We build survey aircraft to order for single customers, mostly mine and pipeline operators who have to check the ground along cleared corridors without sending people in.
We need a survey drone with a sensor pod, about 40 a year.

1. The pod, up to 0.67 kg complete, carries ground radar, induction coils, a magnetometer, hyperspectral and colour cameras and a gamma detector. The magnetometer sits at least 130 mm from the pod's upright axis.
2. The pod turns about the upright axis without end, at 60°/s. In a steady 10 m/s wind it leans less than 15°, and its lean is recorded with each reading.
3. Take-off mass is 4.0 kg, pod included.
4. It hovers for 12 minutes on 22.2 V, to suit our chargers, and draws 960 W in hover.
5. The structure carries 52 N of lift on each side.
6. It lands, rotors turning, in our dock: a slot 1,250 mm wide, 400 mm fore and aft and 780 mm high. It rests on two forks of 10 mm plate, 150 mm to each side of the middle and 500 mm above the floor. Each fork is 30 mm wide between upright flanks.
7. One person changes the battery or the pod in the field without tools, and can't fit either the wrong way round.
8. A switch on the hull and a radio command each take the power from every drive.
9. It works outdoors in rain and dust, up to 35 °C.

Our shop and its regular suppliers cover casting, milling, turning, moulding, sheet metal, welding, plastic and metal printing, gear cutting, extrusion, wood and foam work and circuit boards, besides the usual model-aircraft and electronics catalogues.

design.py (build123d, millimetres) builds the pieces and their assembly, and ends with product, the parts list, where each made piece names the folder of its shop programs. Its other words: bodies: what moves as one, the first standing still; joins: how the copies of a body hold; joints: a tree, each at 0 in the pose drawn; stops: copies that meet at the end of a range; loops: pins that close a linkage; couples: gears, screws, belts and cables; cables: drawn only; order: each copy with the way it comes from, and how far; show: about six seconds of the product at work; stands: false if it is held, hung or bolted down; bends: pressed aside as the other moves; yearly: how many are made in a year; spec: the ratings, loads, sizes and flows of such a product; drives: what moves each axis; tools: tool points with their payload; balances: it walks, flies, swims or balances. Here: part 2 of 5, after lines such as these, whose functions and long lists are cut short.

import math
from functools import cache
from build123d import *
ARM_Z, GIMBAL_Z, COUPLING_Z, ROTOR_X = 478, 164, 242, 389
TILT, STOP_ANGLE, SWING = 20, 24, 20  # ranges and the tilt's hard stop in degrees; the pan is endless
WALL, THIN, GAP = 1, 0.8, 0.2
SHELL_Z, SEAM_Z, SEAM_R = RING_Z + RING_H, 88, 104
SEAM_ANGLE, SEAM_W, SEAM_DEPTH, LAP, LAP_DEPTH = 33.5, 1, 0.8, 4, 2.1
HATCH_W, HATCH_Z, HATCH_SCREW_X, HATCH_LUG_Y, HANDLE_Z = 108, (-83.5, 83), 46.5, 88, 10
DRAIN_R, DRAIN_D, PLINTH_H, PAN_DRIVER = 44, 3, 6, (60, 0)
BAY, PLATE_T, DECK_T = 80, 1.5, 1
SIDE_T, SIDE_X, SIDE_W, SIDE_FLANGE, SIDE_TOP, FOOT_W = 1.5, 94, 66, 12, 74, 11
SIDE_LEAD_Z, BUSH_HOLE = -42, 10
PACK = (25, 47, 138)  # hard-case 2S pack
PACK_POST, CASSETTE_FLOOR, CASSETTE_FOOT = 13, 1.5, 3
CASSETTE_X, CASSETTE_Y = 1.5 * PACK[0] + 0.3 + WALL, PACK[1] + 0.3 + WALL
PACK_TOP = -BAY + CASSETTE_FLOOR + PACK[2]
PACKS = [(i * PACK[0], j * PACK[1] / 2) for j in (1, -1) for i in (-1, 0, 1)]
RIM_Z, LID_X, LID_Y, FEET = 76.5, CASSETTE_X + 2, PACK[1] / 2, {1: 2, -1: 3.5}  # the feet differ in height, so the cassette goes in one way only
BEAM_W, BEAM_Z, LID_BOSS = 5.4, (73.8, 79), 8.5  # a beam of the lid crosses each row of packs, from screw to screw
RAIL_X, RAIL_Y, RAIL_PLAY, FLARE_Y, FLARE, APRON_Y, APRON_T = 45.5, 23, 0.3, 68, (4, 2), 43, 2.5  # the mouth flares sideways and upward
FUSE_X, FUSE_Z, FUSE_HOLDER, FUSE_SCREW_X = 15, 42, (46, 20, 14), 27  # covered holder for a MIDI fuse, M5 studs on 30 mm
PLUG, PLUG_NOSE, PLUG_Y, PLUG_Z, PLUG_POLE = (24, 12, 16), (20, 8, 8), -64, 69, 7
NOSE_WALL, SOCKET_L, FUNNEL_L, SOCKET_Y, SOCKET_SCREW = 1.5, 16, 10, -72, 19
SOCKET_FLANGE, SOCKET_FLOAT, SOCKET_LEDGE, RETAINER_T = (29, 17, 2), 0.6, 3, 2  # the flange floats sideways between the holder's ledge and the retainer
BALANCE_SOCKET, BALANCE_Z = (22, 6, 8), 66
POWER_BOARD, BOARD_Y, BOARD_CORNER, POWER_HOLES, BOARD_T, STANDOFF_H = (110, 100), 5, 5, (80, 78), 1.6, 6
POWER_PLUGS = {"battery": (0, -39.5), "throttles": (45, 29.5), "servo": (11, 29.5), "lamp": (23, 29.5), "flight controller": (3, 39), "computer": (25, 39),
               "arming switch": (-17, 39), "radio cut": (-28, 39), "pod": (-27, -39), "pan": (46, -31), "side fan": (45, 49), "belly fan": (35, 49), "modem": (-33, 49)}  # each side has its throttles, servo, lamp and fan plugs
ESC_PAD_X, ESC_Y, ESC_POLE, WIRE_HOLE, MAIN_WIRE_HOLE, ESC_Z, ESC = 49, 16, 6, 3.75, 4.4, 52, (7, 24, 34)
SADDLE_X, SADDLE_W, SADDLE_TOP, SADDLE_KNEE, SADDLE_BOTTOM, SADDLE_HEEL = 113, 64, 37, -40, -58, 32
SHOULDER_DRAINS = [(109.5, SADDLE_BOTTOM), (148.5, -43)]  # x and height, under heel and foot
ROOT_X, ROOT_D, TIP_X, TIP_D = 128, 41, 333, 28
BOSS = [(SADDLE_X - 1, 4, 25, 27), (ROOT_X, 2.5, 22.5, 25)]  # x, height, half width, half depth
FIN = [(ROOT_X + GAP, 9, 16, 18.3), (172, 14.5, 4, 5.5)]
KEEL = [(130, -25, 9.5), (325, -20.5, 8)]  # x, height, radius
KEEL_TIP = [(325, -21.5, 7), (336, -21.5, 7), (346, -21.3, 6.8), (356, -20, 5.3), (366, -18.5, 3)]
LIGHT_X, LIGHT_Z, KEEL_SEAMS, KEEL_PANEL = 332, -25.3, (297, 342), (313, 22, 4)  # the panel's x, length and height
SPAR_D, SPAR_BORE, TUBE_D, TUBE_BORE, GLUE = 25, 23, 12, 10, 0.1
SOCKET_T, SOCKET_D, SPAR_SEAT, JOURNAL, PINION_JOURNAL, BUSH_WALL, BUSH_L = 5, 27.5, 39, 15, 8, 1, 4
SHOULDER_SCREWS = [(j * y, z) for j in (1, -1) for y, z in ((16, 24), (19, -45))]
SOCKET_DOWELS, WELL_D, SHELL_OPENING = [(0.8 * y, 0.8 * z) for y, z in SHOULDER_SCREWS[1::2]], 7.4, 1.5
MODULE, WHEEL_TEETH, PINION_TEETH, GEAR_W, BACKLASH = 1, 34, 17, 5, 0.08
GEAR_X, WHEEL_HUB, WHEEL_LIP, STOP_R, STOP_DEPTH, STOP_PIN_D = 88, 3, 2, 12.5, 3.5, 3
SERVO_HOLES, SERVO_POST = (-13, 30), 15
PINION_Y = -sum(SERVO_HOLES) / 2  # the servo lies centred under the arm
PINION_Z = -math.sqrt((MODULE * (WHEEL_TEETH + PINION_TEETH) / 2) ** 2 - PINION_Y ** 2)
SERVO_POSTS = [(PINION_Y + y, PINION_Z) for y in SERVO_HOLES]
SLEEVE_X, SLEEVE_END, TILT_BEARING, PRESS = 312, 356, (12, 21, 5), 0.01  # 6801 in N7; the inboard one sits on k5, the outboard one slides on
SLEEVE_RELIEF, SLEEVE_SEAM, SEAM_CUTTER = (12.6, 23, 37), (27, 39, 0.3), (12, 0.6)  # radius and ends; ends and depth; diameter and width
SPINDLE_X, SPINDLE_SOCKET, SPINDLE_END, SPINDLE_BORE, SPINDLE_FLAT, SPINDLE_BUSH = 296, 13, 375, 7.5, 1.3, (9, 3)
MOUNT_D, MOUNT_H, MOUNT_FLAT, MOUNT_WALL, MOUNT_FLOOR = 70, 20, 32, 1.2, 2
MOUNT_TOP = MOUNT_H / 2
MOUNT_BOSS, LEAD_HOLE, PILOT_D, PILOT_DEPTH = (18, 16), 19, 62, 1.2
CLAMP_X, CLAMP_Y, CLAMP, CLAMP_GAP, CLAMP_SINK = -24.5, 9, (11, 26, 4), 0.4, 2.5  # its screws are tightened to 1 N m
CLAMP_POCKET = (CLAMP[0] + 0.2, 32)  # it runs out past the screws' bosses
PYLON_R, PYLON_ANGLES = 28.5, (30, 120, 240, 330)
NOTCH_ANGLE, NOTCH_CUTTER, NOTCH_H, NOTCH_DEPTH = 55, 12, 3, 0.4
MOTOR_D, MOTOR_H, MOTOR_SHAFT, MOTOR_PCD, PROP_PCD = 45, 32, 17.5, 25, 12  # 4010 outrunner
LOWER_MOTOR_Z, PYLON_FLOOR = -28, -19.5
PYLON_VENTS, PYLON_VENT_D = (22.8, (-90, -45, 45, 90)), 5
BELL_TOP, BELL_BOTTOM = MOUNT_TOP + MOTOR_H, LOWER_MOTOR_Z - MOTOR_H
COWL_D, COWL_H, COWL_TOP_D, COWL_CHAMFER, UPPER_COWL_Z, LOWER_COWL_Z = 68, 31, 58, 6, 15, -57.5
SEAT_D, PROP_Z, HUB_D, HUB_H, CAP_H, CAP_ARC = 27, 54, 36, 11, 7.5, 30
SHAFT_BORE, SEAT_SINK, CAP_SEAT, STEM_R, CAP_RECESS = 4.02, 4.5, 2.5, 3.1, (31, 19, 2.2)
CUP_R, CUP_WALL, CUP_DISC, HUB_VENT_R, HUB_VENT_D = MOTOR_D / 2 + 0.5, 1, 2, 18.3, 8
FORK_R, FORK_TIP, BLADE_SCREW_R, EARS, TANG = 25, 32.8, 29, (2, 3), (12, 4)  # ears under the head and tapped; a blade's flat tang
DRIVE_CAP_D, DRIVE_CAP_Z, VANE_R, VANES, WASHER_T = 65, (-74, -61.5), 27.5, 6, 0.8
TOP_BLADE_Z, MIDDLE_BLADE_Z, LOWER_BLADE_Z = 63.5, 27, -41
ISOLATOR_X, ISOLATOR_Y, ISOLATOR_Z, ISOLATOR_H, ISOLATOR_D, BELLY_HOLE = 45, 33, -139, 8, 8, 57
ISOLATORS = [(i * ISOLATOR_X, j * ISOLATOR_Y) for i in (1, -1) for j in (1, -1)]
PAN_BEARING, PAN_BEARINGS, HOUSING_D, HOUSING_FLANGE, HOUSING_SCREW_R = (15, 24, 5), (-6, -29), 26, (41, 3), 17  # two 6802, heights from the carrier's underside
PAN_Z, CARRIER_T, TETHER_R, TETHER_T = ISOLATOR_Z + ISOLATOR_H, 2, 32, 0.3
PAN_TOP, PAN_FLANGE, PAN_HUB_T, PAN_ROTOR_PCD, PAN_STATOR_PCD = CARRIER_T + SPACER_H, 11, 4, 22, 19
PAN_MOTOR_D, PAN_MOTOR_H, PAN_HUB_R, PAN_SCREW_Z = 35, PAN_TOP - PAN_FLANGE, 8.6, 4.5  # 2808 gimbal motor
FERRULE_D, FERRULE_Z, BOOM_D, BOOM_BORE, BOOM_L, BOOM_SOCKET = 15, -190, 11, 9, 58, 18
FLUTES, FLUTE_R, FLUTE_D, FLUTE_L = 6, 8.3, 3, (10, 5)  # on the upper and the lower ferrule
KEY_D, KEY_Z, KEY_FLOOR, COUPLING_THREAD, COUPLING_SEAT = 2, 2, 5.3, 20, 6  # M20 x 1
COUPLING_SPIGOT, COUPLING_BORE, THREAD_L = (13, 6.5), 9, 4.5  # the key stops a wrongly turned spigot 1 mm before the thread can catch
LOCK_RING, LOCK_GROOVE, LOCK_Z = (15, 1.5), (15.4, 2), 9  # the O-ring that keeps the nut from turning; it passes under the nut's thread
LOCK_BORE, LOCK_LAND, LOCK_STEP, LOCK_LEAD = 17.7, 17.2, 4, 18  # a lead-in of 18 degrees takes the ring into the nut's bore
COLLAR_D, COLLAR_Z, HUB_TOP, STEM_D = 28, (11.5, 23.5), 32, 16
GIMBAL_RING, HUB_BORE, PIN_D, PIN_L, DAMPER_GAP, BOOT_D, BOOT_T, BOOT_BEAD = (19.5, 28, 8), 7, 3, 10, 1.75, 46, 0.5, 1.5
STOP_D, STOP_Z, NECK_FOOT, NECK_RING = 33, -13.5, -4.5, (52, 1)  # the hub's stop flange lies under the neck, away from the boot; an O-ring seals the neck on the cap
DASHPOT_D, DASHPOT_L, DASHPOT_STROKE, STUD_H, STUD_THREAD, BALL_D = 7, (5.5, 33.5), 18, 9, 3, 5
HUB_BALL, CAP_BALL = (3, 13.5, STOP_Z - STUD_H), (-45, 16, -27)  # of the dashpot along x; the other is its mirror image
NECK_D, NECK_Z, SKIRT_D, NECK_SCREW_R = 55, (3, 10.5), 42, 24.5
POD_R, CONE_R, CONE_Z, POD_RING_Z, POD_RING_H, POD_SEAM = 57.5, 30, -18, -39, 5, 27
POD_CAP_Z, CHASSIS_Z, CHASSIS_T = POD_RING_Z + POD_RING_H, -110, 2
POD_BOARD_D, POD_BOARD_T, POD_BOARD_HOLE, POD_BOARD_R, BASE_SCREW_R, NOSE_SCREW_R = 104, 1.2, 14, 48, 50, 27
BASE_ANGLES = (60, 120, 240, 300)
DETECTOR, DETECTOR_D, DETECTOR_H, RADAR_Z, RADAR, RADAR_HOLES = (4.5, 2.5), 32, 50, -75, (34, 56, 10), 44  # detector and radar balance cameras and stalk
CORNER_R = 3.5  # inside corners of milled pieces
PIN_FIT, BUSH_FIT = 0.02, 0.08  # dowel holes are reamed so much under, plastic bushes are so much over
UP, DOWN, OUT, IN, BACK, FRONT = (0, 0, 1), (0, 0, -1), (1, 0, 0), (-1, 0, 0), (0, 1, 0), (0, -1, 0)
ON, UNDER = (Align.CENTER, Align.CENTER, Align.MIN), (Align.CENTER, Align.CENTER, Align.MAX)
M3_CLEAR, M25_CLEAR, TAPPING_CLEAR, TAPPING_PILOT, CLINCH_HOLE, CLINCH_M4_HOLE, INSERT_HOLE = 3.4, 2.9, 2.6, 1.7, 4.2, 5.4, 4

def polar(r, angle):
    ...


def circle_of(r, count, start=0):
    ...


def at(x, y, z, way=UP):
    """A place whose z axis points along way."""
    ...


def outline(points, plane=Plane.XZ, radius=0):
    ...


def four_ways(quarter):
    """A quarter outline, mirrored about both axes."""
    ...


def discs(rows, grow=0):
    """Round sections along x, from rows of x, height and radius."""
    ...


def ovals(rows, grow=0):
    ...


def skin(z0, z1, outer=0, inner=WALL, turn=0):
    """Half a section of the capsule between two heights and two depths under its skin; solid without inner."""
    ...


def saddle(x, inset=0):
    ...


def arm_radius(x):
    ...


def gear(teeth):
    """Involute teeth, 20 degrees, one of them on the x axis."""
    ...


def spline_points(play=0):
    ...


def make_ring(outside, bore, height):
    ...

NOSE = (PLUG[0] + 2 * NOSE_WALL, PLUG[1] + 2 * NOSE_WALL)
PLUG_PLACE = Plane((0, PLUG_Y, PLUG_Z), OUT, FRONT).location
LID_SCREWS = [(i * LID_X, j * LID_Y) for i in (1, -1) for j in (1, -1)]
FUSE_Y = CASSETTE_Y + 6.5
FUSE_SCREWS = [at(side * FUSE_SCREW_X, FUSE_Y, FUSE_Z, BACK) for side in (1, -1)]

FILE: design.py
@cache
def make_cassette():  # z = 0 on the arms' axis
    x, y = CASSETTE_X, CASSETTE_Y
    with BuildPart() as handle:  # two deep gussets lead the pull into the side walls
        extrude(outline([(-x, y - WALL), (x, y - WALL), (24, HATCH_LUG_Y), (-24, HATCH_LUG_Y)], Plane.XY.offset(HANDLE_Z)), 14, both=True)
        extrude(outline([(2 - x, y - WALL), (x - 2, y - WALL), (24, HATCH_LUG_Y - 6), (-24, HATCH_LUG_Y - 6)], Plane.XY.offset(HANDLE_Z)), 14, both=True, mode=Mode.SUBTRACT)
        extrude(outline([(y - WALL, HANDLE_Z - 13), (HATCH_LUG_Y, HANDLE_Z - 3), (HATCH_LUG_Y, HANDLE_Z + 3), (y - WALL, HANDLE_Z + 13)], Plane.YZ), x, both=True, mode=Mode.INTERSECT)
    with BuildPart() as cassette:
        extrude(outline(four_ways([(x, y - 0.8), (x - 0.8, y)]), Plane.XY.offset(-BAY)), BAY + RIM_Z, dir=UP)
        for side, high in FEET.items():
            extrude(outline([(side * u, v) for u, v in ((x - WALL, 2 - y), (x + CASSETTE_FOOT, 8 - y), (x + CASSETTE_FOOT, y - 2), (x - WALL, y - 2))], Plane.XY.offset(-BAY)), high, dir=UP)
        with Locations((0, 0, CASSETTE_FLOOR - BAY)):
            Box(2 * (x - WALL), 2 * (y - WALL), 2 * BAY, align=ON, mode=Mode.SUBTRACT)
        for plane, spots, width in ((Plane.YZ, (-y / 2, y / 2), 36), (Plane.XZ, (0,), 62)):
            with BuildSketch(plane):
                for z0, z1 in ((8 - BAY, HANDLE_Z - 6), (HANDLE_Z + 6, FUSE_Z + (12 if plane == Plane.YZ else -6))):
                    with Locations(*[(u, (z0 + z1) / 2) for u in spots]):
                        RectangleRounded(width, z1 - z0, 8)
            extrude(amount=y + 1, both=True, mode=Mode.SUBTRACT)
        with BuildSketch(Plane.XY.offset(-BAY)):
            with GridLocations(0, PACK[1], 1, 2):
                RectangleRounded(62, 33, 6)
        extrude(amount=CASSETTE_FLOOR, mode=Mode.SUBTRACT)
        add(handle)
        with Locations(Plane((0, WALL - y, PLUG_Z), OUT, FRONT).location):  # the nose houses the plug, and takes the side load off its contacts
            Box(*NOSE, WALL - y - PLUG_Y, align=ON)
        chamfer(cassette.faces().sort_by(Axis.Y)[0].edges(), 0.6)
        for z in (PLUG_Z - NOSE[1] / 2, RIM_Z - 1.5):  # two shelves lead the plug's force into the side walls
            half = [(x - 1, WALL - y), (x - 1, -y), (NOSE[0] / 2, -y - 4.5)]
            extrude(outline(half + [(-u, v) for u, v in reversed(half)], Plane.XY.offset(z)), 1.5, dir=UP)
        with Locations(PLUG_PLACE):
            Box(PLUG[0] + GLUE, PLUG[1] + GLUE, PLUG[2], align=UNDER, mode=Mode.SUBTRACT)
            Box(PLUG[0] - 3, PLUG[1] - 3, PLUG[2] + 2, align=UNDER, mode=Mode.SUBTRACT)
        with Locations(*[(side * FUSE_X, y, BALANCE_Z - 3) for side in (1, -1)]):  # the fuse's leads
            Box(6.5, 4, RIM_Z, align=ON, mode=Mode.SUBTRACT)
        with Locations((0, y, BALANCE_Z)):
            Box(BALANCE_SOCKET[0] - 4, 4, BALANCE_SOCKET[1] - 3, mode=Mode.SUBTRACT)
        with Locations(*[at(side * FUSE_SCREW_X, y - WALL, FUSE_Z, BACK) for side in (1, -1)]):
            Cylinder(2.8, WALL + FUSE_Y - y, align=ON)
        with Locations(*FUSE_SCREWS):
            Cylinder(TAPPING_PILOT / 2, 5.5, align=UNDER, mode=Mode.SUBTRACT)
        with Locations((0, 0, BEAM_Z[0])), Locations(*LID_SCREWS):  # the lid's beams lie in notches, on these bosses
            Box(2 * (LID_X - x + WALL), BEAM_W, LID_BOSS, align=UNDER)
            Box(2 * BEAM_W, BEAM_W + 2 * GAP, LID_BOSS, align=ON, mode=Mode.SUBTRACT)
            Cylinder(TAPPING_PILOT / 2, LID_BOSS - 1, align=UNDER, mode=Mode.SUBTRACT)
    return cassette.part


@cache
def make_cassette_lid():  # covers every post, and holds the packs down
    with BuildPart() as lid:
        with BuildSketch(Plane.XY.offset(RIM_Z)):
            RectangleRounded(2 * CASSETTE_X, 2 * CASSETTE_Y, 1.5)
        extrude(amount=THIN)
        with Locations((0, 0, BEAM_Z[0])), GridLocations(0, 2 * LID_Y, 1, 2):
            Box(2 * LID_X - BEAM_W, BEAM_W, BEAM_Z[1] - BEAM_Z[0], align=ON)
            Box(2 * LID_X + BEAM_W, BEAM_W, RIM_Z + THIN - BEAM_Z[0], align=ON)
        with Locations((0, 0, RIM_Z)), Locations(*LID_SCREWS):
            Hole(TAPPING_CLEAR / 2)
        with Locations((0, 0, PACK_TOP)), Locations(*PACKS):
            Box(2, BEAM_W, RIM_Z - PACK_TOP, align=ON)
    return lid.part


HOLDER_BACK = PLUG_Y - SOCKET_L - GAP
RETAINER_SCREWS = [at(side * SOCKET_SCREW, HOLDER_BACK, PLUG_Z, FRONT) for side in (1, -1)]


@cache
def make_socket_holder():  # a funnel guides the cassette's nose; behind it the socket floats in foam, and its flange bears on a ledge when the plug is drawn
    wide, high = NOSE[0] + 2 * RAIL_PLAY, NOSE[1] + 2 * RAIL_PLAY
    across = lambda y: Plane((0, y, PLUG_Z), OUT, FRONT)
    ledge, mouth = PLUG_Y - SOCKET_L + SOCKET_FLANGE[2], PLUG_Y + FUNNEL_L
    with BuildPart() as holder:
        with Locations((0, mouth, BAY)):
            Box(wide + 6, mouth - HOLDER_BACK, 2 * (BAY - PLUG_Z), align=(Align.CENTER, Align.MAX, Align.MAX))
        with Locations((0, 0, BAY)), Locations(*[(side * SOCKET_SCREW, SOCKET_Y + 6) for side in (1, -1)]):
            Box(7, 19, 5, align=UNDER)
            with Locations((0, 6)):
                Cylinder(1.5, PLATE_T, align=ON)
            with Locations((0, -6)):
                Cylinder(INSERT_HOLE / 2, 5, align=UNDER, mode=Mode.SUBTRACT)
        with Locations(*RETAINER_SCREWS):
            Box(5.6, 5.6, 9.5, align=UNDER)
            Cylinder(TAPPING_PILOT / 2, 8.5, align=UNDER, mode=Mode.SUBTRACT)
        with BuildSketch(across(mouth)):
            Rectangle(wide + 4.4, high + 4.4)
        with BuildSketch(across(mouth - FUNNEL_L / 2)):
            Rectangle(wide, high)
        loft(mode=Mode.SUBTRACT)
        with Locations(across(mouth).location):
            Box(wide, high, mouth - ledge - SOCKET_LEDGE, align=ON, mode=Mode.SUBTRACT)
            Box(PLUG[0] + 2 * SOCKET_FLOAT, PLUG[1] + 2 * SOCKET_FLOAT, mouth - ledge, align=ON, mode=Mode.SUBTRACT)
        with Locations(across(ledge).location):
            Box(SOCKET_FLANGE[0] + 2 * SOCKET_FLOAT, SOCKET_FLANGE[1] + 2 * SOCKET_FLOAT, ledge - HOLDER_BACK, align=ON, mode=Mode.SUBTRACT)
    return holder.part


@cache
def make_socket_retainer():  # it takes the push of the plug
    with BuildPart() as retainer:
        with BuildSketch():
            RectangleRounded(2 * SOCKET_SCREW + 6, SOCKET_FLANGE[1], 4)
            RectangleRounded(PLUG[0] - 2, PLUG[1] - 4, 2, mode=Mode.SUBTRACT)
            with GridLocations(2 * SOCKET_SCREW, 0, 2, 1):
                Circle(TAPPING_CLEAR / 2, mode=Mode.SUBTRACT)
        extrude(amount=RETAINER_T)
    return retainer.part


@cache
def make_power_board():
    with BuildPart() as board:
        with BuildSketch():
            with Locations((0, BOARD_Y)):
                RectangleRounded(*POWER_BOARD, BOARD_CORNER)
            with GridLocations(*POWER_HOLES, 2, 2):
                Circle(1.6, mode=Mode.SUBTRACT)
            with Locations(POWER_PLUGS["battery"]), GridLocations(2 * PLUG_POLE, 0, 2, 1):
                Circle(MAIN_WIRE_HOLE / 2, mode=Mode.SUBTRACT)
            with GridLocations(2 * ESC_PAD_X, 2 * ESC_Y, 2, 2), GridLocations(0, 2 * ESC_POLE, 1, 2):
                Circle(WIRE_HOLE / 2, mode=Mode.SUBTRACT)
        extrude(amount=BOARD_T)
    return board.part


# ================================================================ arms
BUSH_SEATS = [((0, 0), JOURNAL + 2 * BUSH_WALL), ((PINION_Y, PINION_Z), PINION_JOURNAL + 2 * BUSH_WALL)]  # bored in one set-up, they fix the gears' centres


@cache
def make_arm_socket():  # z runs out along the arm
    with BuildPart() as socket:
        with BuildSketch():
            Circle(STOP_R + 3.5)
            for x, y in SHOULDER_SCREWS:
                with Locations((x / 2, y / 2)):
                    SlotCenterToCenter(math.hypot(x, y), 8.4, math.degrees(math.atan2(y, x)))
            with Locations((0, PINION_Z)):
                SlotCenterToCenter(SERVO_HOLES[1] - SERVO_HOLES[0], 6.5)
            with Locations((PINION_Y, PINION_Z)):
                Circle(9)
            with Locations((0, PINION_Z)):
                Rectangle(20, 10, align=(Align.CENTER, Align.MIN))
            offset(amount=4.5)
            offset(amount=-4.5)
        extrude(amount=SOCKET_T)
        Cylinder(SOCKET_D / 2, SPAR_SEAT, align=ON)
        with Locations((0, 0, SOCKET_T)):
            Cylinder((SPAR_D + GLUE) / 2, SPAR_SEAT, align=ON, mode=Mode.SUBTRACT)
        for spot, d in BUSH_SEATS:
            with Locations(spot):
                Cylinder(d / 2, BUSH_L, align=ON, mode=Mode.SUBTRACT)
                Cylinder(d / 2 - 0.5, SOCKET_T, align=ON, mode=Mode.SUBTRACT)  # each bush lies between this lip and its gear
        for spots, d in ((SHOULDER_SCREWS, 4.5), (SERVO_POSTS, 3), (SOCKET_DOWELS, PIN_D - PIN_FIT)):
            with Locations(*spots):
                Cylinder(d / 2, SOCKET_T, align=ON, mode=Mode.SUBTRACT)
        with BuildSketch():
            with BuildLine(mode=Mode.PRIVATE) as path:
                CenterArc((0, 0), STOP_R, 90 - STOP_ANGLE, 2 * STOP_ANGLE)
            SlotArc(path.wire(), STOP_PIN_D + 0.4)
        extrude(amount=STOP_DEPTH, mode=Mode.SUBTRACT)
    return socket.part


@cache
def make_shoulder():
    x = SADDLE_X
    cheek = lambda t: outline([(x - 3 * t - 1, -15 - t), (x + 17 - t / 2, -15 - t), (x + 25 - t, -19 - t), (x + 30 - 1.5 * t, -29 + t), (x + 11 - t, -31 + t), (x + 9 - t, SADDLE_KNEE + t), (x - 3 * t - 1, SADDLE_KNEE + t)])
    heel = lambda t: outline([(x - 3 * t - 1, -24), (x + 19 - t, -24), (x + 19 - t, -51 + t), (x + 1, SADDLE_BOTTOM + 0.5 + t), (x - 3 * t - 1, SADDLE_BOTTOM + 0.5 + t)])
    foot = lambda t, start: outline([(start, -28 - t), (x + 45 - t, -28 - t), (x + 47 - t, -31), (x + 47 - t, -39), (x + 43 - t, -43 + t), (start, -43 + t)])

    def bevelled(section, half):
        with BuildPart(mode=Mode.PRIVATE) as block:
            extrude(section, half, both=True)
            chamfer(block.faces().filter_by(Axis.Y).edges(), 0.9)
        return block.part

    with BuildPart() as hollow:  # of the boss
        loft(ovals(BOSS, -1.1))
        with Locations((x, 0, 0)):
            Box(ROOT_X - x - WALL, SADDLE_W, 2 * SADDLE_TOP, align=(Align.MIN, Align.CENTER, Align.CENTER), mode=Mode.INTERSECT)
    with BuildPart() as shoulder:  # in the dock a fork takes the foot: it lies on its flat sole, and its upright flanks keep the drone from rolling
        extrude(saddle(SIDE_X), x - SIDE_X)
        fillet(shoulder.faces().sort_by(Axis.X)[-1].edges(), 2)
        loft(ovals(BOSS))
        extrude(cheek(0), 24, both=True)
        add(bevelled(heel(0), 14))
        extrude(foot(0, x + 15), 12, both=True)
        add(bevelled(foot(0, x + 30), 14))
        extrude(saddle(SIDE_X - 1, WALL), x - SIDE_X + 1 - 2, mode=Mode.SUBTRACT)
        add(hollow, mode=Mode.SUBTRACT)
        extrude(cheek(WALL), 24 - 2.4, both=True, mode=Mode.SUBTRACT)
        extrude(heel(WALL), 14 - WALL, both=True, mode=Mode.SUBTRACT)
        extrude(foot(WALL, x + 10), 12 - WALL, both=True, mode=Mode.SUBTRACT)
        with GridLocations(0, 48, 1, 2), Locations((x + 5, 0, -28)):  # recesses in the cheeks
            Box(5, 2.4, 16, mode=Mode.SUBTRACT)
        with Locations(*[(along, 0, z) for along, z in SHOULDER_DRAINS]):
            Cylinder(DRAIN_D / 2, 3 * WALL, mode=Mode.SUBTRACT)
        with Locations(at(x - 1, 0, 0, OUT)):
            Cylinder(ROOT_D / 2 + GLUE, 60, align=ON, mode=Mode.SUBTRACT)
        with Locations(at(KEEL[0][0] - GAP, 0, KEEL[0][1], OUT)):
            Cylinder(KEEL[0][2] + GAP, 60, align=ON, mode=Mode.SUBTRACT)
        with Locations(at(x, 0, 0, OUT)):
            Cylinder(SOCKET_D / 2 + GLUE, 6, mode=Mode.SUBTRACT)
        revolve(skin(SHELL_Z, SEAM_Z, -GAP, None), Axis.Z, mode=Mode.SUBTRACT)
        with Locations(*[at(SIDE_X + SOCKET_T, y, z, OUT) for y, z in SHOULDER_SCREWS]):  # wells for the arm's screws
            Cylinder(WELL_D / 2 + THIN, x - SIDE_X - SOCKET_T - 1.5, align=ON)
            Cylinder(WELL_D / 2, ROOT_X - SIDE_X, align=ON, mode=Mode.SUBTRACT)
    return shoulder.part


def keel_marks(rows, x):
    """A fine seam round the keel at x."""
    with BuildPart() as seam:
        with Locations((x, 0, rows[0][1])):
            Box(SEAM_W, 30, 30)
        loft(discs(rows, THIN - WALL), mode=Mode.SUBTRACT)
    return seam.part


@cache
def make_arm_skin():
    thin, spar, start = THIN, SPAR_D / 2 + GLUE, SADDLE_X - 1
    inner = lambda x: (x, arm_radius(x) - thin)
    with BuildPart() as duct:
        loft(discs(KEEL, -WALL))
        split(bisect_by=Plane.YZ.offset(KEEL[1][0] - 6), keep=Keep.BOTTOM)
    with BuildPart() as hollow:  # of the fin
        loft(ovals(FIN, -WALL))
        with Locations((FIN[0][0] + WALL, 0, 0)):
            Box(FIN[1][0] - FIN[0][0] - 10, SADDLE_W, 2 * SADDLE_TOP, align=(Align.MIN, Align.CENTER, Align.CENTER), mode=Mode.INTERSECT)
    with BuildPart() as panel:
        with Locations((KEEL_PANEL[0], 0, KEEL[1][1] - 1)):
            Box(KEEL_PANEL[1], 30, KEEL_PANEL[2])
        loft(discs(KEEL, THIN - WALL), mode=Mode.SUBTRACT)
    with BuildPart() as arm:
        loft(discs(KEEL))
        add(duct, mode=Mode.SUBTRACT)
        add(keel_marks(KEEL, KEEL_SEAMS[0]), mode=Mode.SUBTRACT)
        add(panel, mode=Mode.SUBTRACT)
        loft(ovals(FIN))
        revolve(outline([(start, 0), (start, ROOT_D / 2), (ROOT_X, ROOT_D / 2), (TIP_X, TIP_D / 2), (TIP_X, 0)], Plane.XY), Axis.X)
        revolve(outline([(start, 0), (start, SOCKET_D / 2 + GLUE), (start + 2, SOCKET_D / 2 + GLUE), (start + 2, ROOT_D / 2 - thin), inner(ROOT_X), inner(TIP_X - 14), (TIP_X - 12, spar), (TIP_X, spar), (TIP_X, 0)], Plane.XY), Axis.X, mode=Mode.SUBTRACT)
        add(hollow, mode=Mode.SUBTRACT)
        with Locations(at(KEEL[1][0], 0, KEEL_TIP[0][1], OUT)):
            Cylinder(5 + GLUE, 14, mode=Mode.SUBTRACT)
    return arm.part


@cache
def make_keel_tip():
    x, z, _ = KEEL_TIP[0]
    with BuildPart() as tip:
        loft(discs(KEEL_TIP))
        add(keel_marks(KEEL_TIP, KEEL_SEAMS[1]), mode=Mode.SUBTRACT)
        with Locations(at(x, 0, z, OUT)):
            Cylinder(5, 6, align=UNDER)
        with Locations(at(x - 6, 0, z + 0.5, OUT)):
            Cylinder(3.2, 32, align=ON, mode=Mode.SUBTRACT)
        with Locations((LIGHT_X, 0, LIGHT_Z)):
            Cylinder(1.95, 6, align=UNDER, mode=Mode.SUBTRACT)
            Cylinder(1.6, 3, align=ON, mode=Mode.SUBTRACT)
    return tip.part


SLEEVE_L, SLEEVE_STEP = SLEEVE_END - SLEEVE_X, TIP_X - SLEEVE_X
SLEEVE_SEAT, SLEEVE_BORE, SLEEVE_SPIGOT = (TILT_BEARING[1] - PRESS) / 2, 9.75, (SPAR_BORE - GLUE) / 2
SLEEVE = [(SLEEVE_SEAT, 0, 0.3), (SLEEVE_SPIGOT, 0, 0.3), (SLEEVE_SPIGOT, SLEEVE_STEP), (TIP_D / 2, SLEEVE_STEP, 0.4), (TIP_D / 2, SLEEVE_L, 2),
          (SLEEVE_SEAT, SLEEVE_L, 0.3), (SLEEVE_SEAT, SLEEVE_L - TILT_BEARING[2]), (SLEEVE_BORE, SLEEVE_L - TILT_BEARING[2]), (SLEEVE_BORE, TILT_BEARING[2]), (SLEEVE_SEAT, TILT_BEARING[2])]
SPINDLE_L, SPINDLE_STEP, SPINDLE_D = SPINDLE_END - SPINDLE_X, SLEEVE_X - SPINDLE_X, TILT_BEARING[0] - 0.03
SPINDLE = [((TUBE_D + GLUE) / 2, 0, 0.3), (7.25, 0, 0.3), (7.25, SPINDLE_STEP), ((TILT_BEARING[0] + PRESS) / 2, SPINDLE_STEP), ((TILT_BEARING[0] + PRESS) / 2, SPINDLE_STEP + 6),
           (SPINDLE_D / 2, SPINDLE_STEP + 6.5), (SPINDLE_D / 2, SPINDLE_L, 0.5),
           (SPINDLE_BUSH[0] / 2, SPINDLE_L, 0.3), (SPINDLE_BUSH[0] / 2, SPINDLE_L - SPINDLE_BUSH[1]), (SPINDLE_BORE / 2, SPINDLE_L - SPINDLE_BUSH[1]),
           (SPINDLE_BORE / 2, SPINDLE_SOCKET), ((TUBE_D + GLUE) / 2, SPINDLE_SOCKET)]
FLAT_Z, FLAT_L = ROTOR_X + CLAMP_X - SPINDLE_X, CLAMP[0] + 0.6
WHEEL_R, PINION_R = MODULE * (WHEEL_TEETH + 2) / 2, MODULE * (PINION_TEETH + 2) / 2
WHEEL_BOSS, WHEEL_END, TUBE_X = SIDE_X - GEAR_X - 0.5, SIDE_X + SOCKET_T - GEAR_X, GEAR_X - WHEEL_HUB + WHEEL_LIP
WHEEL = [(BUSH_HOLE / 2, -WHEEL_HUB, 0.3), (7.5, -WHEEL_HUB, 0.3), (7.5, 0), (WHEEL_R, 0), (WHEEL_R, GEAR_W), (8.4, GEAR_W), (8.4, WHEEL_BOSS), (JOURNAL / 2 - 0.01, WHEEL_BOSS), (JOURNAL / 2 - 0.01, WHEEL_END, 0.4),
         ((TUBE_D + GLUE) / 2, WHEEL_END, 0.3), ((TUBE_D + GLUE) / 2, TUBE_X - GEAR_X), (BUSH_HOLE / 2, TUBE_X - GEAR_X)]
WHEEL_HOLES, WHEEL_HOLE_D = circle_of(11.6, 8, 90)[1:], 5
PINION_L = SIDE_X + BUSH_L - GEAR_X
PINION_TURN = 90 + (1 + WHEEL_TEETH / PINION_TEETH) * math.degrees(math.atan2(PINION_Y, -PINION_Z))


@cache
def make_tip_sleeve():
    with BuildPart() as sleeve:
        revolve(outline(SLEEVE), Axis.Z)
        with Locations((0, 0, SLEEVE_RELIEF[1])):
            Cylinder(SLEEVE_RELIEF[0], SLEEVE_RELIEF[2] - SLEEVE_RELIEF[1], align=ON, mode=Mode.SUBTRACT)
        with BuildSketch(Plane.XZ):  # a seam along each side
            with Locations((0, sum(SLEEVE_SEAM[:2]) / 2)), GridLocations(TIP_D + SEAM_CUTTER[0] - 2 * SLEEVE_SEAM[2], 0, 2, 1):
                SlotCenterToCenter(SLEEVE_SEAM[1] - SLEEVE_SEAM[0], SEAM_CUTTER[0], 90)
        extrude(amount=SEAM_CUTTER[1] / 2, both=True, mode=Mode.SUBTRACT)
    return sleeve.part


@cache
def make_spindle():
    with BuildPart() as spindle:
        revolve(outline(SPINDLE), Axis.Z)
        with Locations((0, SPINDLE_FLAT - TILT_BEARING[0] / 2, FLAT_Z)):
            Box(12, 2, FLAT_L, align=(Align.CENTER, Align.MAX, Align.CENTER), mode=Mode.SUBTRACT)
    return spindle.part


@cache
def make_tilt_wheel():
    with BuildPart() as wheel:
        revolve(outline(WHEEL), Axis.Z)
        with BuildSketch():
            Circle(WHEEL_R + 1)
            add(gear(WHEEL_TEETH), mode=Mode.SUBTRACT)
        extrude(amount=GEAR_W, mode=Mode.SUBTRACT)
        with Locations((0, STOP_R, 0)):
            Cylinder((STOP_PIN_D - PIN_FIT) / 2, GEAR_W, align=ON, mode=Mode.SUBTRACT)
        with Locations(*WHEEL_HOLES):
            Cylinder(WHEEL_HOLE_D / 2, GEAR_W, align=ON, mode=Mode.SUBTRACT)
    return wheel.part


@cache
def make_tilt_pinion():
    with BuildPart() as pinion:
        extrude(gear(PINION_TEETH), GEAR_W)
        revolve(outline([(0, GEAR_W), (PINION_JOURNAL / 2 - 0.01, GEAR_W), (PINION_JOURNAL / 2 - 0.01, PINION_L, 0.3), (0, PINION_L)]), Axis.Z)
        extrude(outline(spline_points(), Plane.XY), PINION_L, dir=UP, mode=Mode.SUBTRACT)
    return pinion.part


# ================================================================ nacelles
PYLON_SCREWS = [polar(PYLON_R, a) for a in PYLON_ANGLES]
MOTOR_SCREWS = circle_of(MOTOR_PCD / 2, 4, 45)
MOUNT_VENTS, MOUNT_VENT_D = [polar(23, a) for a in (0, 57, 92, 268, 303)], 12
CLAMP_SCREWS, CLAMP_TOP = [(CLAMP_X, j * CLAMP_Y) for j in (1, -1)], SPINDLE_FLAT - TILT_BEARING[0] / 2
PYLON_HOLES = [polar(PYLON_VENTS[0], a) for a in PYLON_VENTS[1]]
NOTCHES = [polar((MOUNT_D + NOTCH_CUTTER) / 2 - NOTCH_DEPTH, side * NOTCH_ANGLE) for side in (1, -1)]


def mount_pocket():
    with BuildSketch(Plane.XY.offset(-MOUNT_TOP)) as sketch:
        Circle(MOUNT_D / 2 - MOUNT_WALL)
        with Locations((MOUNT_BOSS[0] - MOUNT_FLAT, 0)):
            RectangleRounded(2 * MOUNT_BOSS[0], MOUNT_BOSS[1], 2, align=(Align.MAX, Align.CENTER), mode=Mode.SUBTRACT)
        with Locations(*PYLON_SCREWS):
            Circle(3.2, mode=Mode.SUBTRACT)
        with Locations(*CLAMP_SCREWS):
            Circle(4.2, mode=Mode.SUBTRACT)
        offset(amount=-CORNER_R)
        offset(amount=CORNER_R)
    return sketch.sketch

@cache
def make_motor_mount():
    with BuildPart() as mount:
        with BuildSketch(Plane.XY.offset(-MOUNT_TOP)):
            Circle(MOUNT_D / 2)
            split(bisect_by=Plane.YZ.offset(-MOUNT_FLAT))
        extrude(amount=MOUNT_H)
        extrude(mount_pocket(), MOUNT_H - MOUNT_FLOOR, mode=Mode.SUBTRACT)
        with Locations((0, 0, -MOUNT_TOP)):
            Cylinder(PILOT_D / 2, PILOT_DEPTH, align=ON, mode=Mode.SUBTRACT)
        with BuildSketch(Plane.XY.offset(-MOUNT_TOP)):  # the clamp plate's pocket opens the spindle's seat
            with Locations((CLAMP_X, 0)):
                RectangleRounded(*CLAMP_POCKET, CORNER_R)
        extrude(amount=MOUNT_TOP + CLAMP_TOP + CLAMP_GAP, mode=Mode.SUBTRACT)
        with Locations((0, 0, MOUNT_TOP)), Locations(*CLAMP_SCREWS):
            CounterBoreHole(M3_CLEAR / 2, 3, CLAMP_SINK)
        with BuildSketch(Plane.XY.offset(-MOUNT_TOP)):
            Circle(LEAD_HOLE / 2)
            for spots, d in ((MOTOR_SCREWS, M3_CLEAR), (PYLON_SCREWS, M25_CLEAR), (MOUNT_VENTS, MOUNT_VENT_D)):
                with Locations(*spots):
                    Circle(d / 2)
        extrude(amount=MOUNT_H, mode=Mode.SUBTRACT)
        with Locations(at(-MOUNT_FLAT, 0, 0, OUT)):
            Cylinder(TILT_BEARING[0] / 2, MOUNT_BOSS[0], align=ON, mode=Mode.SUBTRACT)
        with Locations(*NOTCHES):
            Cylinder(NOTCH_CUTTER / 2, NOTCH_H, mode=Mode.SUBTRACT)
    return mount.part


@cache
def make_clamp_plate():  # it lies in the spindle's notch and squeezes the spindle into its seat
    with BuildPart() as plate:
        with BuildSketch():
            RectangleRounded(*CLAMP[:2], CORNER_R)
            with GridLocations(0, 2 * CLAMP_Y, 1, 2):
                Circle(1.5, mode=Mode.SUBTRACT)
        extrude(amount=CLAMP[2])
    return plate.part


PYLON_SEAT, PYLON_RIM = PILOT_DEPTH - MOUNT_TOP, -MOUNT_TOP - 0.1  # it seats on its pilot, under the screws
PYLON = [(9.8, LOWER_MOTOR_Z, 0.3), (15, LOWER_MOTOR_Z), (15, -21), (19.5, -21, 0.8), (19.5, -12), (MOUNT_D / 2, -12, 1.2), (MOUNT_D / 2, PYLON_RIM), (PILOT_D / 2 - 0.05, PYLON_RIM),
         (PILOT_D / 2 - 0.05, PYLON_SEAT, 0.3), (26, PYLON_SEAT), (26, -10.8), (18.2, -10.8), (18.2, PYLON_FLOOR), (9.8, PYLON_FLOOR, 0.3)]


@cache
def make_pylon():
    with BuildPart() as pylon:
        revolve(outline(PYLON), Axis.Z)
        split(bisect_by=Plane.YZ.offset(-MOUNT_FLAT))
        with Locations((0, 0, LOWER_MOTOR_Z)):
            with Locations(*MOTOR_SCREWS):
                Cylinder(1.6, 10, align=ON, mode=Mode.SUBTRACT)
            with Locations(*PYLON_SCREWS):
                Cylinder(1.25, 20, align=ON, mode=Mode.SUBTRACT)
            with Locations(*PYLON_HOLES):  # they drain the mount
                Cylinder(PYLON_VENT_D / 2, 20, align=ON, mode=Mode.SUBTRACT)
    return pylon.part


def cowl_section(z, inset):
    r, top = COWL_D / 2 - inset, z + COWL_H - inset
    return outline([(0, z - inset), (r, z - inset, 0.5), (r, z + COWL_H - COWL_CHAMFER - inset / 3), (r - 2, top - 2), (COWL_TOP_D / 2 - inset / 2, top), (0, top)])


# Each rotor hub is balanced to G 6.3 with its cowl and its matched pair of blades, by a dab of epoxy inside the cowl
BLADE_Z = {"upper": MIDDLE_BLADE_Z - BELL_TOP, "lower": BELL_BOTTOM - LOWER_BLADE_Z}  # from the bell's face, along the shaft
STEM_L = BELL_BOTTOM - DRIVE_CAP_Z[0] - WASHER_T
HUB_SCREWS = {"upper": circle_of(PROP_PCD / 2, 2, 90), "lower": circle_of(PROP_PCD / 2, 4)}
BLADE_SCREWS, PROPELLER_SCREWS, HUB_VENTS = circle_of(BLADE_SCREW_R, 2), circle_of(PROP_PCD / 2, 2), circle_of(HUB_VENT_R, 6, 30)
SEAT_HOLES, SEAT_HOLE_D = circle_of(9.6, 4, 45), 6


def hub_profile(level):
    """The turned outside, before the fork is grooved and the cup hollowed."""
    r, top = {"upper": (SEAT_D / 2, PROP_Z - BELL_TOP), "lower": (STEM_R, STEM_L)}[level]
    z0, z1, cup = BLADE_Z[level] - TANG[1] / 2 - EARS[1], BLADE_Z[level] + TANG[1] / 2 + EARS[0], CUP_R + CUP_WALL
    return [(0, z0), (FORK_TIP + 0.3, z0), (FORK_TIP + 0.3, z1), (cup, z1), (cup, CUP_DISC, 0.8), (r, CUP_DISC), (r, top, 0.3), (0, top)]


def fork_plan():
    """A disc that is drawn out to two ears."""
    r = 5
    reach = FORK_TIP - r
    slant = math.degrees(math.acos((FORK_R - r) / reach))
    with BuildSketch() as sketch:
        Circle(FORK_R)
        add(outline(four_ways([(reach + polar(r, slant)[0], polar(r, slant)[1]), polar(FORK_R, slant)]), Plane.XY))
        with GridLocations(2 * reach, 0, 2, 1):
            Circle(r)
    return sketch.sketch


@cache
def make_rotor_hub(level):  # z = 0 on the bell's face; it is piloted on the shaft, and hidden by its cowl but for the propeller's seat
    z, top = BLADE_Z[level], hub_profile(level)[-1][1]
    with BuildPart() as hub:
        revolve(outline(hub_profile(level)), Axis.Z)
        extrude(fork_plan(), MOTOR_H, both=True, mode=Mode.INTERSECT)
        with BuildSketch(Plane.XY.offset(z)):
            Circle(FORK_TIP + 1)
            Circle(FORK_R, mode=Mode.SUBTRACT)
        extrude(amount=TANG[1] / 2, both=True, mode=Mode.SUBTRACT)
        Cylinder(CUP_R, MOTOR_H, align=UNDER, mode=Mode.SUBTRACT)
        Cylinder(SHAFT_BORE / 2, top, align=ON, mode=Mode.SUBTRACT)
        with Locations(*HUB_VENTS):
            Cylinder(HUB_VENT_D / 2, CUP_DISC, align=ON, mode=Mode.SUBTRACT)
        with Locations((0, 0, z)), Locations(*BLADE_SCREWS):
            Cylinder(1.5, 12, align=UNDER, mode=Mode.SUBTRACT)
            Cylinder(1.55, 12, align=ON, mode=Mode.SUBTRACT)
        with Locations(*HUB_SCREWS[level]):
            Cylinder(M3_CLEAR / 2, top, align=ON, mode=Mode.SUBTRACT)
        if level == "upper":
            with Locations((0, 0, top)), Locations(*HUB_SCREWS[level]):
                Cylinder(3, SEAT_SINK, align=UNDER, mode=Mode.SUBTRACT)
            for spots, d in ((PROPELLER_SCREWS, 3), (SEAT_HOLES, SEAT_HOLE_D)):
                with Locations(*spots):
                    Cylinder(d / 2, top, align=ON, mode=Mode.SUBTRACT)
    return hub.part


@cache
def make_upper_cowl():
    top, seat = UPPER_COWL_Z + COWL_H, BELL_TOP + CUP_DISC
    with BuildPart() as cowl:
        revolve(cowl_section(UPPER_COWL_Z, 0), Axis.Z)
        revolve(cowl_section(UPPER_COWL_Z, THIN), Axis.Z, mode=Mode.SUBTRACT)
        for turn in (90, 270):  # webs to the hub's cup
            extrude(outline([(CUP_R + CUP_WALL + GLUE, top - 10), (COWL_D / 2 - THIN / 2, top - 10), (COWL_D / 2 - THIN / 2, top - COWL_CHAMFER), (COWL_TOP_D / 2, top - THIN / 2),
                             (CUP_R + CUP_WALL + GLUE, top - THIN / 2)], Plane.XZ.rotated((0, 0, turn))), WALL / 2, both=True)
        with Locations((0, 0, seat)):
            Cylinder(SEAT_D / 2 + 2, top - seat - THIN / 2, align=ON)
            Cylinder(SEAT_D / 2 + GLUE, top - seat, align=ON, mode=Mode.SUBTRACT)
        with Locations((0, 0, top)):
            with Locations(*HUB_VENTS):  # cooling holes
                Cylinder(2.5, 4, mode=Mode.SUBTRACT)
            with Locations(*BLADE_SCREWS):  # the driver reaches the blades' screws here
                Cylinder(3.1, 2 * COWL_CHAMFER, mode=Mode.SUBTRACT)
            with PolarLocations(COWL_TOP_D / 2 + 1.5, 4, 45):  # slits in the shoulder
                Box(1.6, 12, 8, mode=Mode.SUBTRACT)
        with Locations((0, 0, MIDDLE_BLADE_Z)):
            Box(2 * COWL_D, TANG[0] + 0.6, TANG[1] + 0.6, mode=Mode.SUBTRACT)
    return cowl.part


@cache
def make_lower_cowl():
    top, rim = LOWER_COWL_Z + COWL_H, LOWER_BLADE_Z + TANG[1] / 2 + EARS[1]
    with BuildPart() as cowl:
        revolve(cowl_section(LOWER_COWL_Z, 0), Axis.Z)
        revolve(cowl_section(LOWER_COWL_Z, THIN), Axis.Z, mode=Mode.SUBTRACT)
        for turn in (55, 125, 235, 305):  # webs that stand on the hub's rim and centre on it
            extrude(outline([(FORK_R + GLUE, rim - 8), (COWL_D / 2 - THIN / 2, rim - 8), (COWL_D / 2 - THIN / 2, top - COWL_CHAMFER), (COWL_TOP_D / 2, top - THIN / 2), (CUP_R + 0.5, top - THIN / 2),
                             (CUP_R + 0.5, rim), (FORK_R + GLUE, rim)], Plane.XZ.rotated((0, 0, turn))), WALL / 2, both=True)
        with Locations((0, 0, top)):  # it slides off over the motor
            Cylinder(CUP_R + 0.3, 6, mode=Mode.SUBTRACT)
        with Locations((0, 0, LOWER_BLADE_Z)):
            Box(2 * COWL_D, TANG[0] + 0.6, TANG[1] + 0.6, mode=Mode.SUBTRACT)
    return cowl.part


@cache
def make_drive_cap():
    r, (bottom, top), hub = DRIVE_CAP_D / 2, DRIVE_CAP_Z, BELL_BOTTOM - CUP_DISC
    with BuildPart() as cap:
        revolve(outline([(STEM_R + 0.1, bottom + WASHER_T), (4.6, bottom + WASHER_T), (4.6, bottom), (r - 3, bottom), (r - 1.3, bottom + 2.5), (r, top), (r - WALL, top), (r - 2.4, bottom + 2.5), (r - 3.6, bottom + WALL),
                         (6, bottom + WALL), (6, bottom + 2.4), (STEM_R + 1.2, bottom + 2.4), (STEM_R + 1.2, hub - 2), (STEM_R + 0.1, hub - 2)]), Axis.Z)
        with Locations((0, 0, bottom + WALL)), PolarLocations(STEM_R + 3.6, 4, 45):  # keys between the heads of the hub's screws
            Box(6, 2.4, hub - bottom - WALL, align=ON)
        with Locations((0, 0, bottom + WALL)), PolarLocations(VANE_R, VANES):  # vanes draw air through the motor
            Box(4, 1.6, LOWER_COWL_Z - bottom, align=ON)
        with Locations((0, 0, bottom)), PolarLocations(22, VANES, 30):
            Cylinder(2.3, 4, mode=Mode.SUBTRACT)
        with Locations((0, 0, top - 5)), PolarLocations(r, 4, 40):
            Box(6, 7, 2.5, mode=Mode.SUBTRACT)
    return cap.part


CAP_RIM = CAP_H - CAP_ARC + math.sqrt(CAP_ARC ** 2 - (HUB_D / 2) ** 2)


@cache
def make_propeller_cap():
    with BuildPart() as cap:
        with BuildSketch(Plane.XZ):
            with BuildLine():
                Polyline((0, CAP_H), (0, 0), (HUB_D / 2, 0), (HUB_D / 2, CAP_RIM))
                RadiusArc((HUB_D / 2, CAP_RIM), (0, CAP_H), -CAP_ARC)
            make_face()
        revolve(axis=Axis.Z)
        with Locations((0, 0, CAP_H)), GridLocations(PROP_PCD, 0, 2, 1):
            CounterBoreHole(M3_CLEAR / 2, 3, CAP_H - CAP_SEAT)
        add(make_ring(*CAP_RECESS), mode=Mode.SUBTRACT)
    return cap.part


# ================================================================ pan drive and boom
PAN_SEAT = (PAN_BEARING[1] - PRESS) / 2
PAN_HOUSING = [(PAN_SEAT, PAN_BEARINGS[1], 0.3), (HOUSING_D / 2, PAN_BEARINGS[1], 0.3), (HOUSING_D / 2, -HOUSING_FLANGE[1]), (HOUSING_FLANGE[0] / 2, -HOUSING_FLANGE[1], 0.3), (HOUSING_FLANGE[0] / 2, 0),
               (HOUSING_D / 2, 0), (HOUSING_D / 2, CARRIER_T, 0.3), (PAN_SEAT, CARRIER_T, 0.3), (PAN_SEAT, PAN_BEARINGS[0]), (PAN_SEAT - 0.7, PAN_BEARINGS[0]),
               (PAN_SEAT - 0.7, PAN_BEARINGS[1] + PAN_BEARING[2]), (PAN_SEAT, PAN_BEARINGS[1] + PAN_BEARING[2])]
HOUSING_SCREWS, TETHER_ANGLE = circle_of(HOUSING_SCREW_R, 4, 45), math.degrees(math.atan2(ISOLATOR_Y, ISOLATOR_X))
TETHER_POSTS = circle_of(TETHER_R, 2, TETHER_ANGLE)
BOOM_SEAT, HEAD_FLOOR = (BOOM_D + GLUE) / 2, COUPLING_SPIGOT[1] + 1
SHAFT_END, SHAFT_TOP, SHAFT_R, SHAFT_SOCKET = FERRULE_Z - PAN_Z, PAN_FLANGE - PAN_HUB_T, PAN_BEARING[0] / 2 - 0.01, COUPLING_Z + HEAD_FLOOR + BOOM_L - ARM_Z - PAN_Z
PAN_SHAFT = [(BOOM_SEAT, SHAFT_END, 0.3), (FERRULE_D / 2 - 0.05, SHAFT_END, 0.5), (FERRULE_D / 2 - 0.05, PAN_BEARINGS[1] - 1.5), (PAN_HUB_R, PAN_BEARINGS[1] - 1.5), (PAN_HUB_R, PAN_BEARINGS[1]),
             (SHAFT_R, PAN_BEARINGS[1]), (SHAFT_R, SHAFT_TOP, 0.4), (4.75, SHAFT_TOP, 0.3), (4.75, SHAFT_SOCKET), (BOOM_SEAT, SHAFT_SOCKET)]  # it draws out downward, with the boom
HUB_FOOT = PAN_BEARINGS[0] + PAN_BEARING[2]
PAN_HUB = [(SHAFT_R + 0.02, HUB_FOOT, 0.3), (PAN_HUB_R, HUB_FOOT), (PAN_HUB_R, SHAFT_TOP), (14, SHAFT_TOP, 0.3), (14, PAN_FLANGE, 0.3), (4.5, PAN_FLANGE, 0.3), (4.5, SHAFT_TOP), (SHAFT_R + 0.02, SHAFT_TOP)]
FLUTE_SPOTS = circle_of(FLUTE_R, FLUTES)
SPIGOT_BORE = COUPLING_SPIGOT[0] / 2 + 0.03
COUPLING_HEAD = [(SPIGOT_BORE, 0, 0.4), (9.2, 0, 0.3), (9.2, LOCK_STEP), (LOCK_LAND / 2, LOCK_STEP + 1), (LOCK_LAND / 2, 13.5, 0.3), (7, 13.5), (7, 18, 0.3), (BOOM_SEAT, 18, 0.3), (BOOM_SEAT, HEAD_FLOOR),
                 (COUPLING_BORE / 2, HEAD_FLOOR), (COUPLING_BORE / 2, COUPLING_SPIGOT[1] + 0.2), (SPIGOT_BORE, COUPLING_SPIGOT[1] + 0.2)]
COUPLING_FOOT = [(BOOM_SEAT, -17, 0.3), (9, -17, 0.5), (9, -14), (12, -14, 1), (12, -6.5), (9.2, -6.5), (9.2, -THREAD_L), (COUPLING_THREAD / 2, -THREAD_L), (COUPLING_THREAD / 2, 0, 0.6),
                 (COUPLING_SPIGOT[0] / 2, 0), (COUPLING_SPIGOT[0] / 2, COUPLING_SPIGOT[1], 0.4), (COUPLING_BORE / 2, COUPLING_SPIGOT[1], 0.3), (COUPLING_BORE / 2, -COUPLING_SEAT), (BOOM_SEAT, -COUPLING_SEAT)]
NUT_CORE = 9.45  # the crests of its thread
LEAD_TOP = LOCK_STEP + (NUT_CORE - LOCK_BORE / 2) / math.tan(math.radians(LOCK_LEAD))
COUPLING_NUT = [(10.3, -6, 0.3), (12.5, -6, 0.4), (12.5, 15.5, 1.2), (9.5, 15.5), (9.5, 18, 0.4), (7.1, 18), (7.1, 13.5), (LOCK_BORE / 2, 13.5), (LOCK_BORE / 2, LEAD_TOP), (NUT_CORE, LOCK_STEP),
                (NUT_CORE, 3), (10.3, 3), (10.3, 1), (COUPLING_THREAD / 2, 1), (COUPLING_THREAD / 2, -THREAD_L), (10.3, -THREAD_L)]
FOOT_NOTCHES, FOOT_NOTCH_D, FOOT_NOTCH_Z = circle_of(12, 6, 30), 3, -10
stop_cone = lambda r: NECK_FOOT / math.cos(math.radians(SWING)) - r * math.tan(math.radians(SWING))  # the neck's foot lies on it at full swing
DASHPOTS = [(HUB_BALL, CAP_BALL), [(y, x, z) for x, y, z in (HUB_BALL, CAP_BALL)]]  # roll, pitch
HUB_STUDS, CAP_STUDS = ([(x, y, z + STUD_H) for x, y, z in balls] for balls in zip(*DASHPOTS))
GIMBAL_HUB = [(HUB_BORE / 2, -4), (6.3, -5), (6.3, STOP_Z + 2.2, 0.8), (11, STOP_Z + 2.2), (11, STOP_Z), (STOP_D / 2, STOP_Z, 0.3), (STOP_D / 2, stop_cone(STOP_D / 2)), (13, stop_cone(13)),
              (STEM_D / 2, stop_cone(13)), (STEM_D / 2, COLLAR_Z[0], 0.2), (FERRULE_D / 2, COLLAR_Z[0]),
              (FERRULE_D / 2, HUB_TOP, 0.5), (BOOM_SEAT, HUB_TOP, 0.3), (BOOM_SEAT, HUB_TOP - BOOM_SOCKET), (HUB_BORE / 2, HUB_TOP - BOOM_SOCKET)]


@cache
def make_pan_housing():
    with BuildPart() as housing:
        revolve(outline(PAN_HOUSING), Axis.Z)
        with Locations(*HOUSING_SCREWS):
            Hole(1.5)
    return housing.part


@cache
def make_pan_carrier():
    with BuildPart() as plate:
        with BuildSketch():
            Circle(HOUSING_FLANGE[0] / 2)
            for x, y in ISOLATORS[:2]:
                SlotCenterToCenter(2 * math.hypot(x, y), 8, math.degrees(math.atan2(y, x)))
            Circle(HOUSING_D / 2 + 0.05, mode=Mode.SUBTRACT)
            with Locations(*ISOLATORS, *HOUSING_SCREWS, *TETHER_POSTS):
                Circle(1.6, mode=Mode.SUBTRACT)
        extrude(amount=CARRIER_T)
    return plate.part


@cache
def make_pan_tether():  # it holds the stator against turning, and gives along the axis
    with BuildPart() as plate:
        with BuildSketch():
            Circle(12.5)
            SlotCenterToCenter(2 * TETHER_R, 8, TETHER_ANGLE)
            Circle(6.5, mode=Mode.SUBTRACT)
            with Locations(*TETHER_POSTS):
                Circle(M3_CLEAR / 2 + 0.2, mode=Mode.SUBTRACT)
            with PolarLocations(PAN_STATOR_PCD / 2, 4, 45):
                Circle(M25_CLEAR / 2, mode=Mode.SUBTRACT)
        extrude(amount=TETHER_T)
    return plate.part


@cache
def make_pan_shaft():
    with BuildPart() as shaft:
        revolve(outline(PAN_SHAFT), Axis.Z)
        with Locations(at(0, 0, PAN_SCREW_Z, OUT)):
            Cylinder(1.25, 2 * PAN_HUB_R, mode=Mode.SUBTRACT)
        with Locations((0, 0, SHAFT_END)), Locations(*FLUTE_SPOTS):
            Cylinder(FLUTE_D / 2, FLUTE_L[0], align=ON, mode=Mode.SUBTRACT)
    return shaft.part


@cache
def make_pan_hub():
    with BuildPart() as hub:
        revolve(outline(PAN_HUB), Axis.Z)
        with Locations((0, 0, PAN_FLANGE)), PolarLocations(PAN_ROTOR_PCD / 2, 4, 45):
            Hole(M25_CLEAR / 2, PAN_HUB_T)
        with Locations(at(0, 0, PAN_SCREW_Z, OUT)):
            Cylinder(1.3, 2 * PAN_HUB_R + 1, mode=Mode.SUBTRACT)
    return hub.part


@cache
def make_coupling_head():
    with BuildPart() as head:
        revolve(outline(COUPLING_HEAD), Axis.Z)
        with Locations(at(0, 0, KEY_Z, BACK)):
            Cylinder((KEY_D - PIN_FIT) / 2, COUPLING_THREAD, align=ON, mode=Mode.SUBTRACT)
        with BuildSketch(Plane.XZ):
            with Locations((LOCK_GROOVE[0] / 2, LOCK_Z)):
                Rectangle(2, LOCK_GROOVE[1], align=(Align.MIN, Align.CENTER))
        revolve(axis=Axis.Z, mode=Mode.SUBTRACT)
    return head.part


@cache
def make_coupling_foot():
    with BuildPart() as foot:
        revolve(outline(COUPLING_FOOT), Axis.Z)
        with BuildSketch(Plane.XZ.offset(-KEY_FLOOR)):  # keyway
            with Locations((0, KEY_Z + 4)):
                SlotCenterToCenter(8.2, KEY_D + 0.1, 90)
        extrude(amount=-COUPLING_SPIGOT[0], mode=Mode.SUBTRACT)
        with Locations((0, 0, FOOT_NOTCH_Z)), Locations(*FOOT_NOTCHES):
            Cylinder(FOOT_NOTCH_D / 2, 5, align=UNDER, mode=Mode.SUBTRACT)
    return foot.part


@cache
def make_coupling_nut():
    with BuildPart() as nut:
        revolve(outline(COUPLING_NUT), Axis.Z)
    return nut.part


@cache
def make_gimbal_hub():
    with BuildPart() as hub:
        revolve(outline(GIMBAL_HUB), Axis.Z)
        with Locations(at(0, 0, 0, OUT)):
            Cylinder((PIN_D - PIN_FIT) / 2, STEM_D, mode=Mode.SUBTRACT)
        with Locations(*HUB_STUDS):
            Cylinder(1.25, 2 * STUD_THREAD, align=ON, mode=Mode.SUBTRACT)
        with Locations((0, 0, HUB_TOP)), Locations(*FLUTE_SPOTS):
            Cylinder(FLUTE_D / 2, FLUTE_L[1], align=UNDER, mode=Mode.SUBTRACT)
    return hub.part


@cache
def make_hub_collar():  # it sheds the rain off the boot's lip
    r, bore, (bottom, top) = COLLAR_D / 2, FERRULE_D / 2 + GLUE, COLLAR_Z
    return make_turned([(bore, bottom), (bore + WALL, bottom), (bore + WALL, top - WALL), (r - WALL - 0.2, top - WALL, 1), (r - WALL - 0.2, bottom), (r, bottom, 0.3), (r, top, 1.5), (bore, top)])


RING_SECTION = [(d / 2, way * GIMBAL_RING[2] / 2, edge) for d, way, edge in ((GIMBAL_RING[0], -1, 1), (GIMBAL_RING[1], -1, 0.5), (GIMBAL_RING[1], 1, 0.5), (GIMBAL_RING[0], 1, 1))]
NECK_BORE, BOOT_SEAT = GIMBAL_RING[1] / 2 + DAMPER_GAP, NECK_Z[1] - BOOT_BEAD
NECK_REBATE = NECK_Z[0] + 0.8 * NECK_RING[1]
NECK = [(NECK_BORE, NECK_FOOT, 0.4), (SKIRT_D / 2, NECK_FOOT, 0.5), (SKIRT_D / 2, NECK_Z[0]), (NECK_RING[0] / 2, NECK_Z[0]), (NECK_RING[0] / 2, NECK_REBATE), (NECK_D / 2, NECK_REBATE),
        (NECK_D / 2, NECK_Z[1], 1), (BOOT_D / 2, NECK_Z[1], 0.3), (BOOT_D / 2, BOOT_SEAT), (BOOT_D / 2 - 2, BOOT_SEAT, 0.3), (BOOT_D / 2 - 2, 6), (NECK_BORE, 2.4)]  # its dish stays 2 clear of the collar at full swing


@cache
def make_gimbal_ring():
    with BuildPart() as ring:
        revolve(outline(RING_SECTION), Axis.Z)
        with Locations(at(0, 0, 0, OUT), at(0, 0, 0, BACK)):
            Cylinder(PIN_D / 2 + 0.05, GIMBAL_RING[1], mode=Mode.SUBTRACT)
    return ring.part


@cache
def make_pod_neck():
    with BuildPart() as neck:
        revolve(outline(NECK), Axis.Z)
        with Locations(at(0, 0, 0, BACK)):
            Cylinder((PIN_D - PIN_FIT) / 2, SKIRT_D, mode=Mode.SUBTRACT)
        with Locations((0, 0, NECK_Z[0])), PolarLocations(NECK_SCREW_R, 4, 45):
            Cylinder(TAPPING_PILOT / 2, 6, align=ON, mode=Mode.SUBTRACT)
    return neck.part


def make_boot():  # its bead is pressed into the neck, its lip is stretched over the hub's stem, and its fold pays out as the pod swings
    fold, r = [(STEM_D / 2 - 0.2, NECK_Z[1]), (9.2, NECK_Z[1]), (11, 6.5), (17, 6.5), (20.2, NECK_Z[1])], (BOOT_D + BUSH_FIT) / 2
    bead = [(r - 2, NECK_Z[1]), (r - 2, BOOT_SEAT), (r, BOOT_SEAT), (r, NECK_Z[1] + BOOT_T)]
    return make_turned(fold + bead + [(x + shift, z + BOOT_T) for (x, z), shift in zip(reversed(fold), (-0.25, -0.25, 0.3, 0.3, 0))])


# ================================================================ pod
POD_SCREWS = circle_of(POD_BOARD_R, 4, 45)
BASE_SCREWS = [polar(BASE_SCREW_R, a) for a in BASE_ANGLES]
SINK_PLACE = Plane((0, POD_R, RADAR_Z), OUT, BACK).location
RADAR_SCREWS = [(0, side * RADAR_HOLES / 2) for side in (1, -1)]
CAP_FLOOR, LUG_BOTTOM = NECK_Z[0] - 4, POD_CAP_Z - POD_BOARD_T - 4  # the cap's floor shuts the roll pins in


def pod_seam(points, turn, outer=-1, inner=SEAM_DEPTH):
    """The section of a seam, or of the rib behind it, along these points of the pod's skin."""
    return outline([(r - inner, z) for r, z in points] + [(r - outer, z) for r, z in reversed(points)], Plane.XZ.rotated((0, 0, turn)))
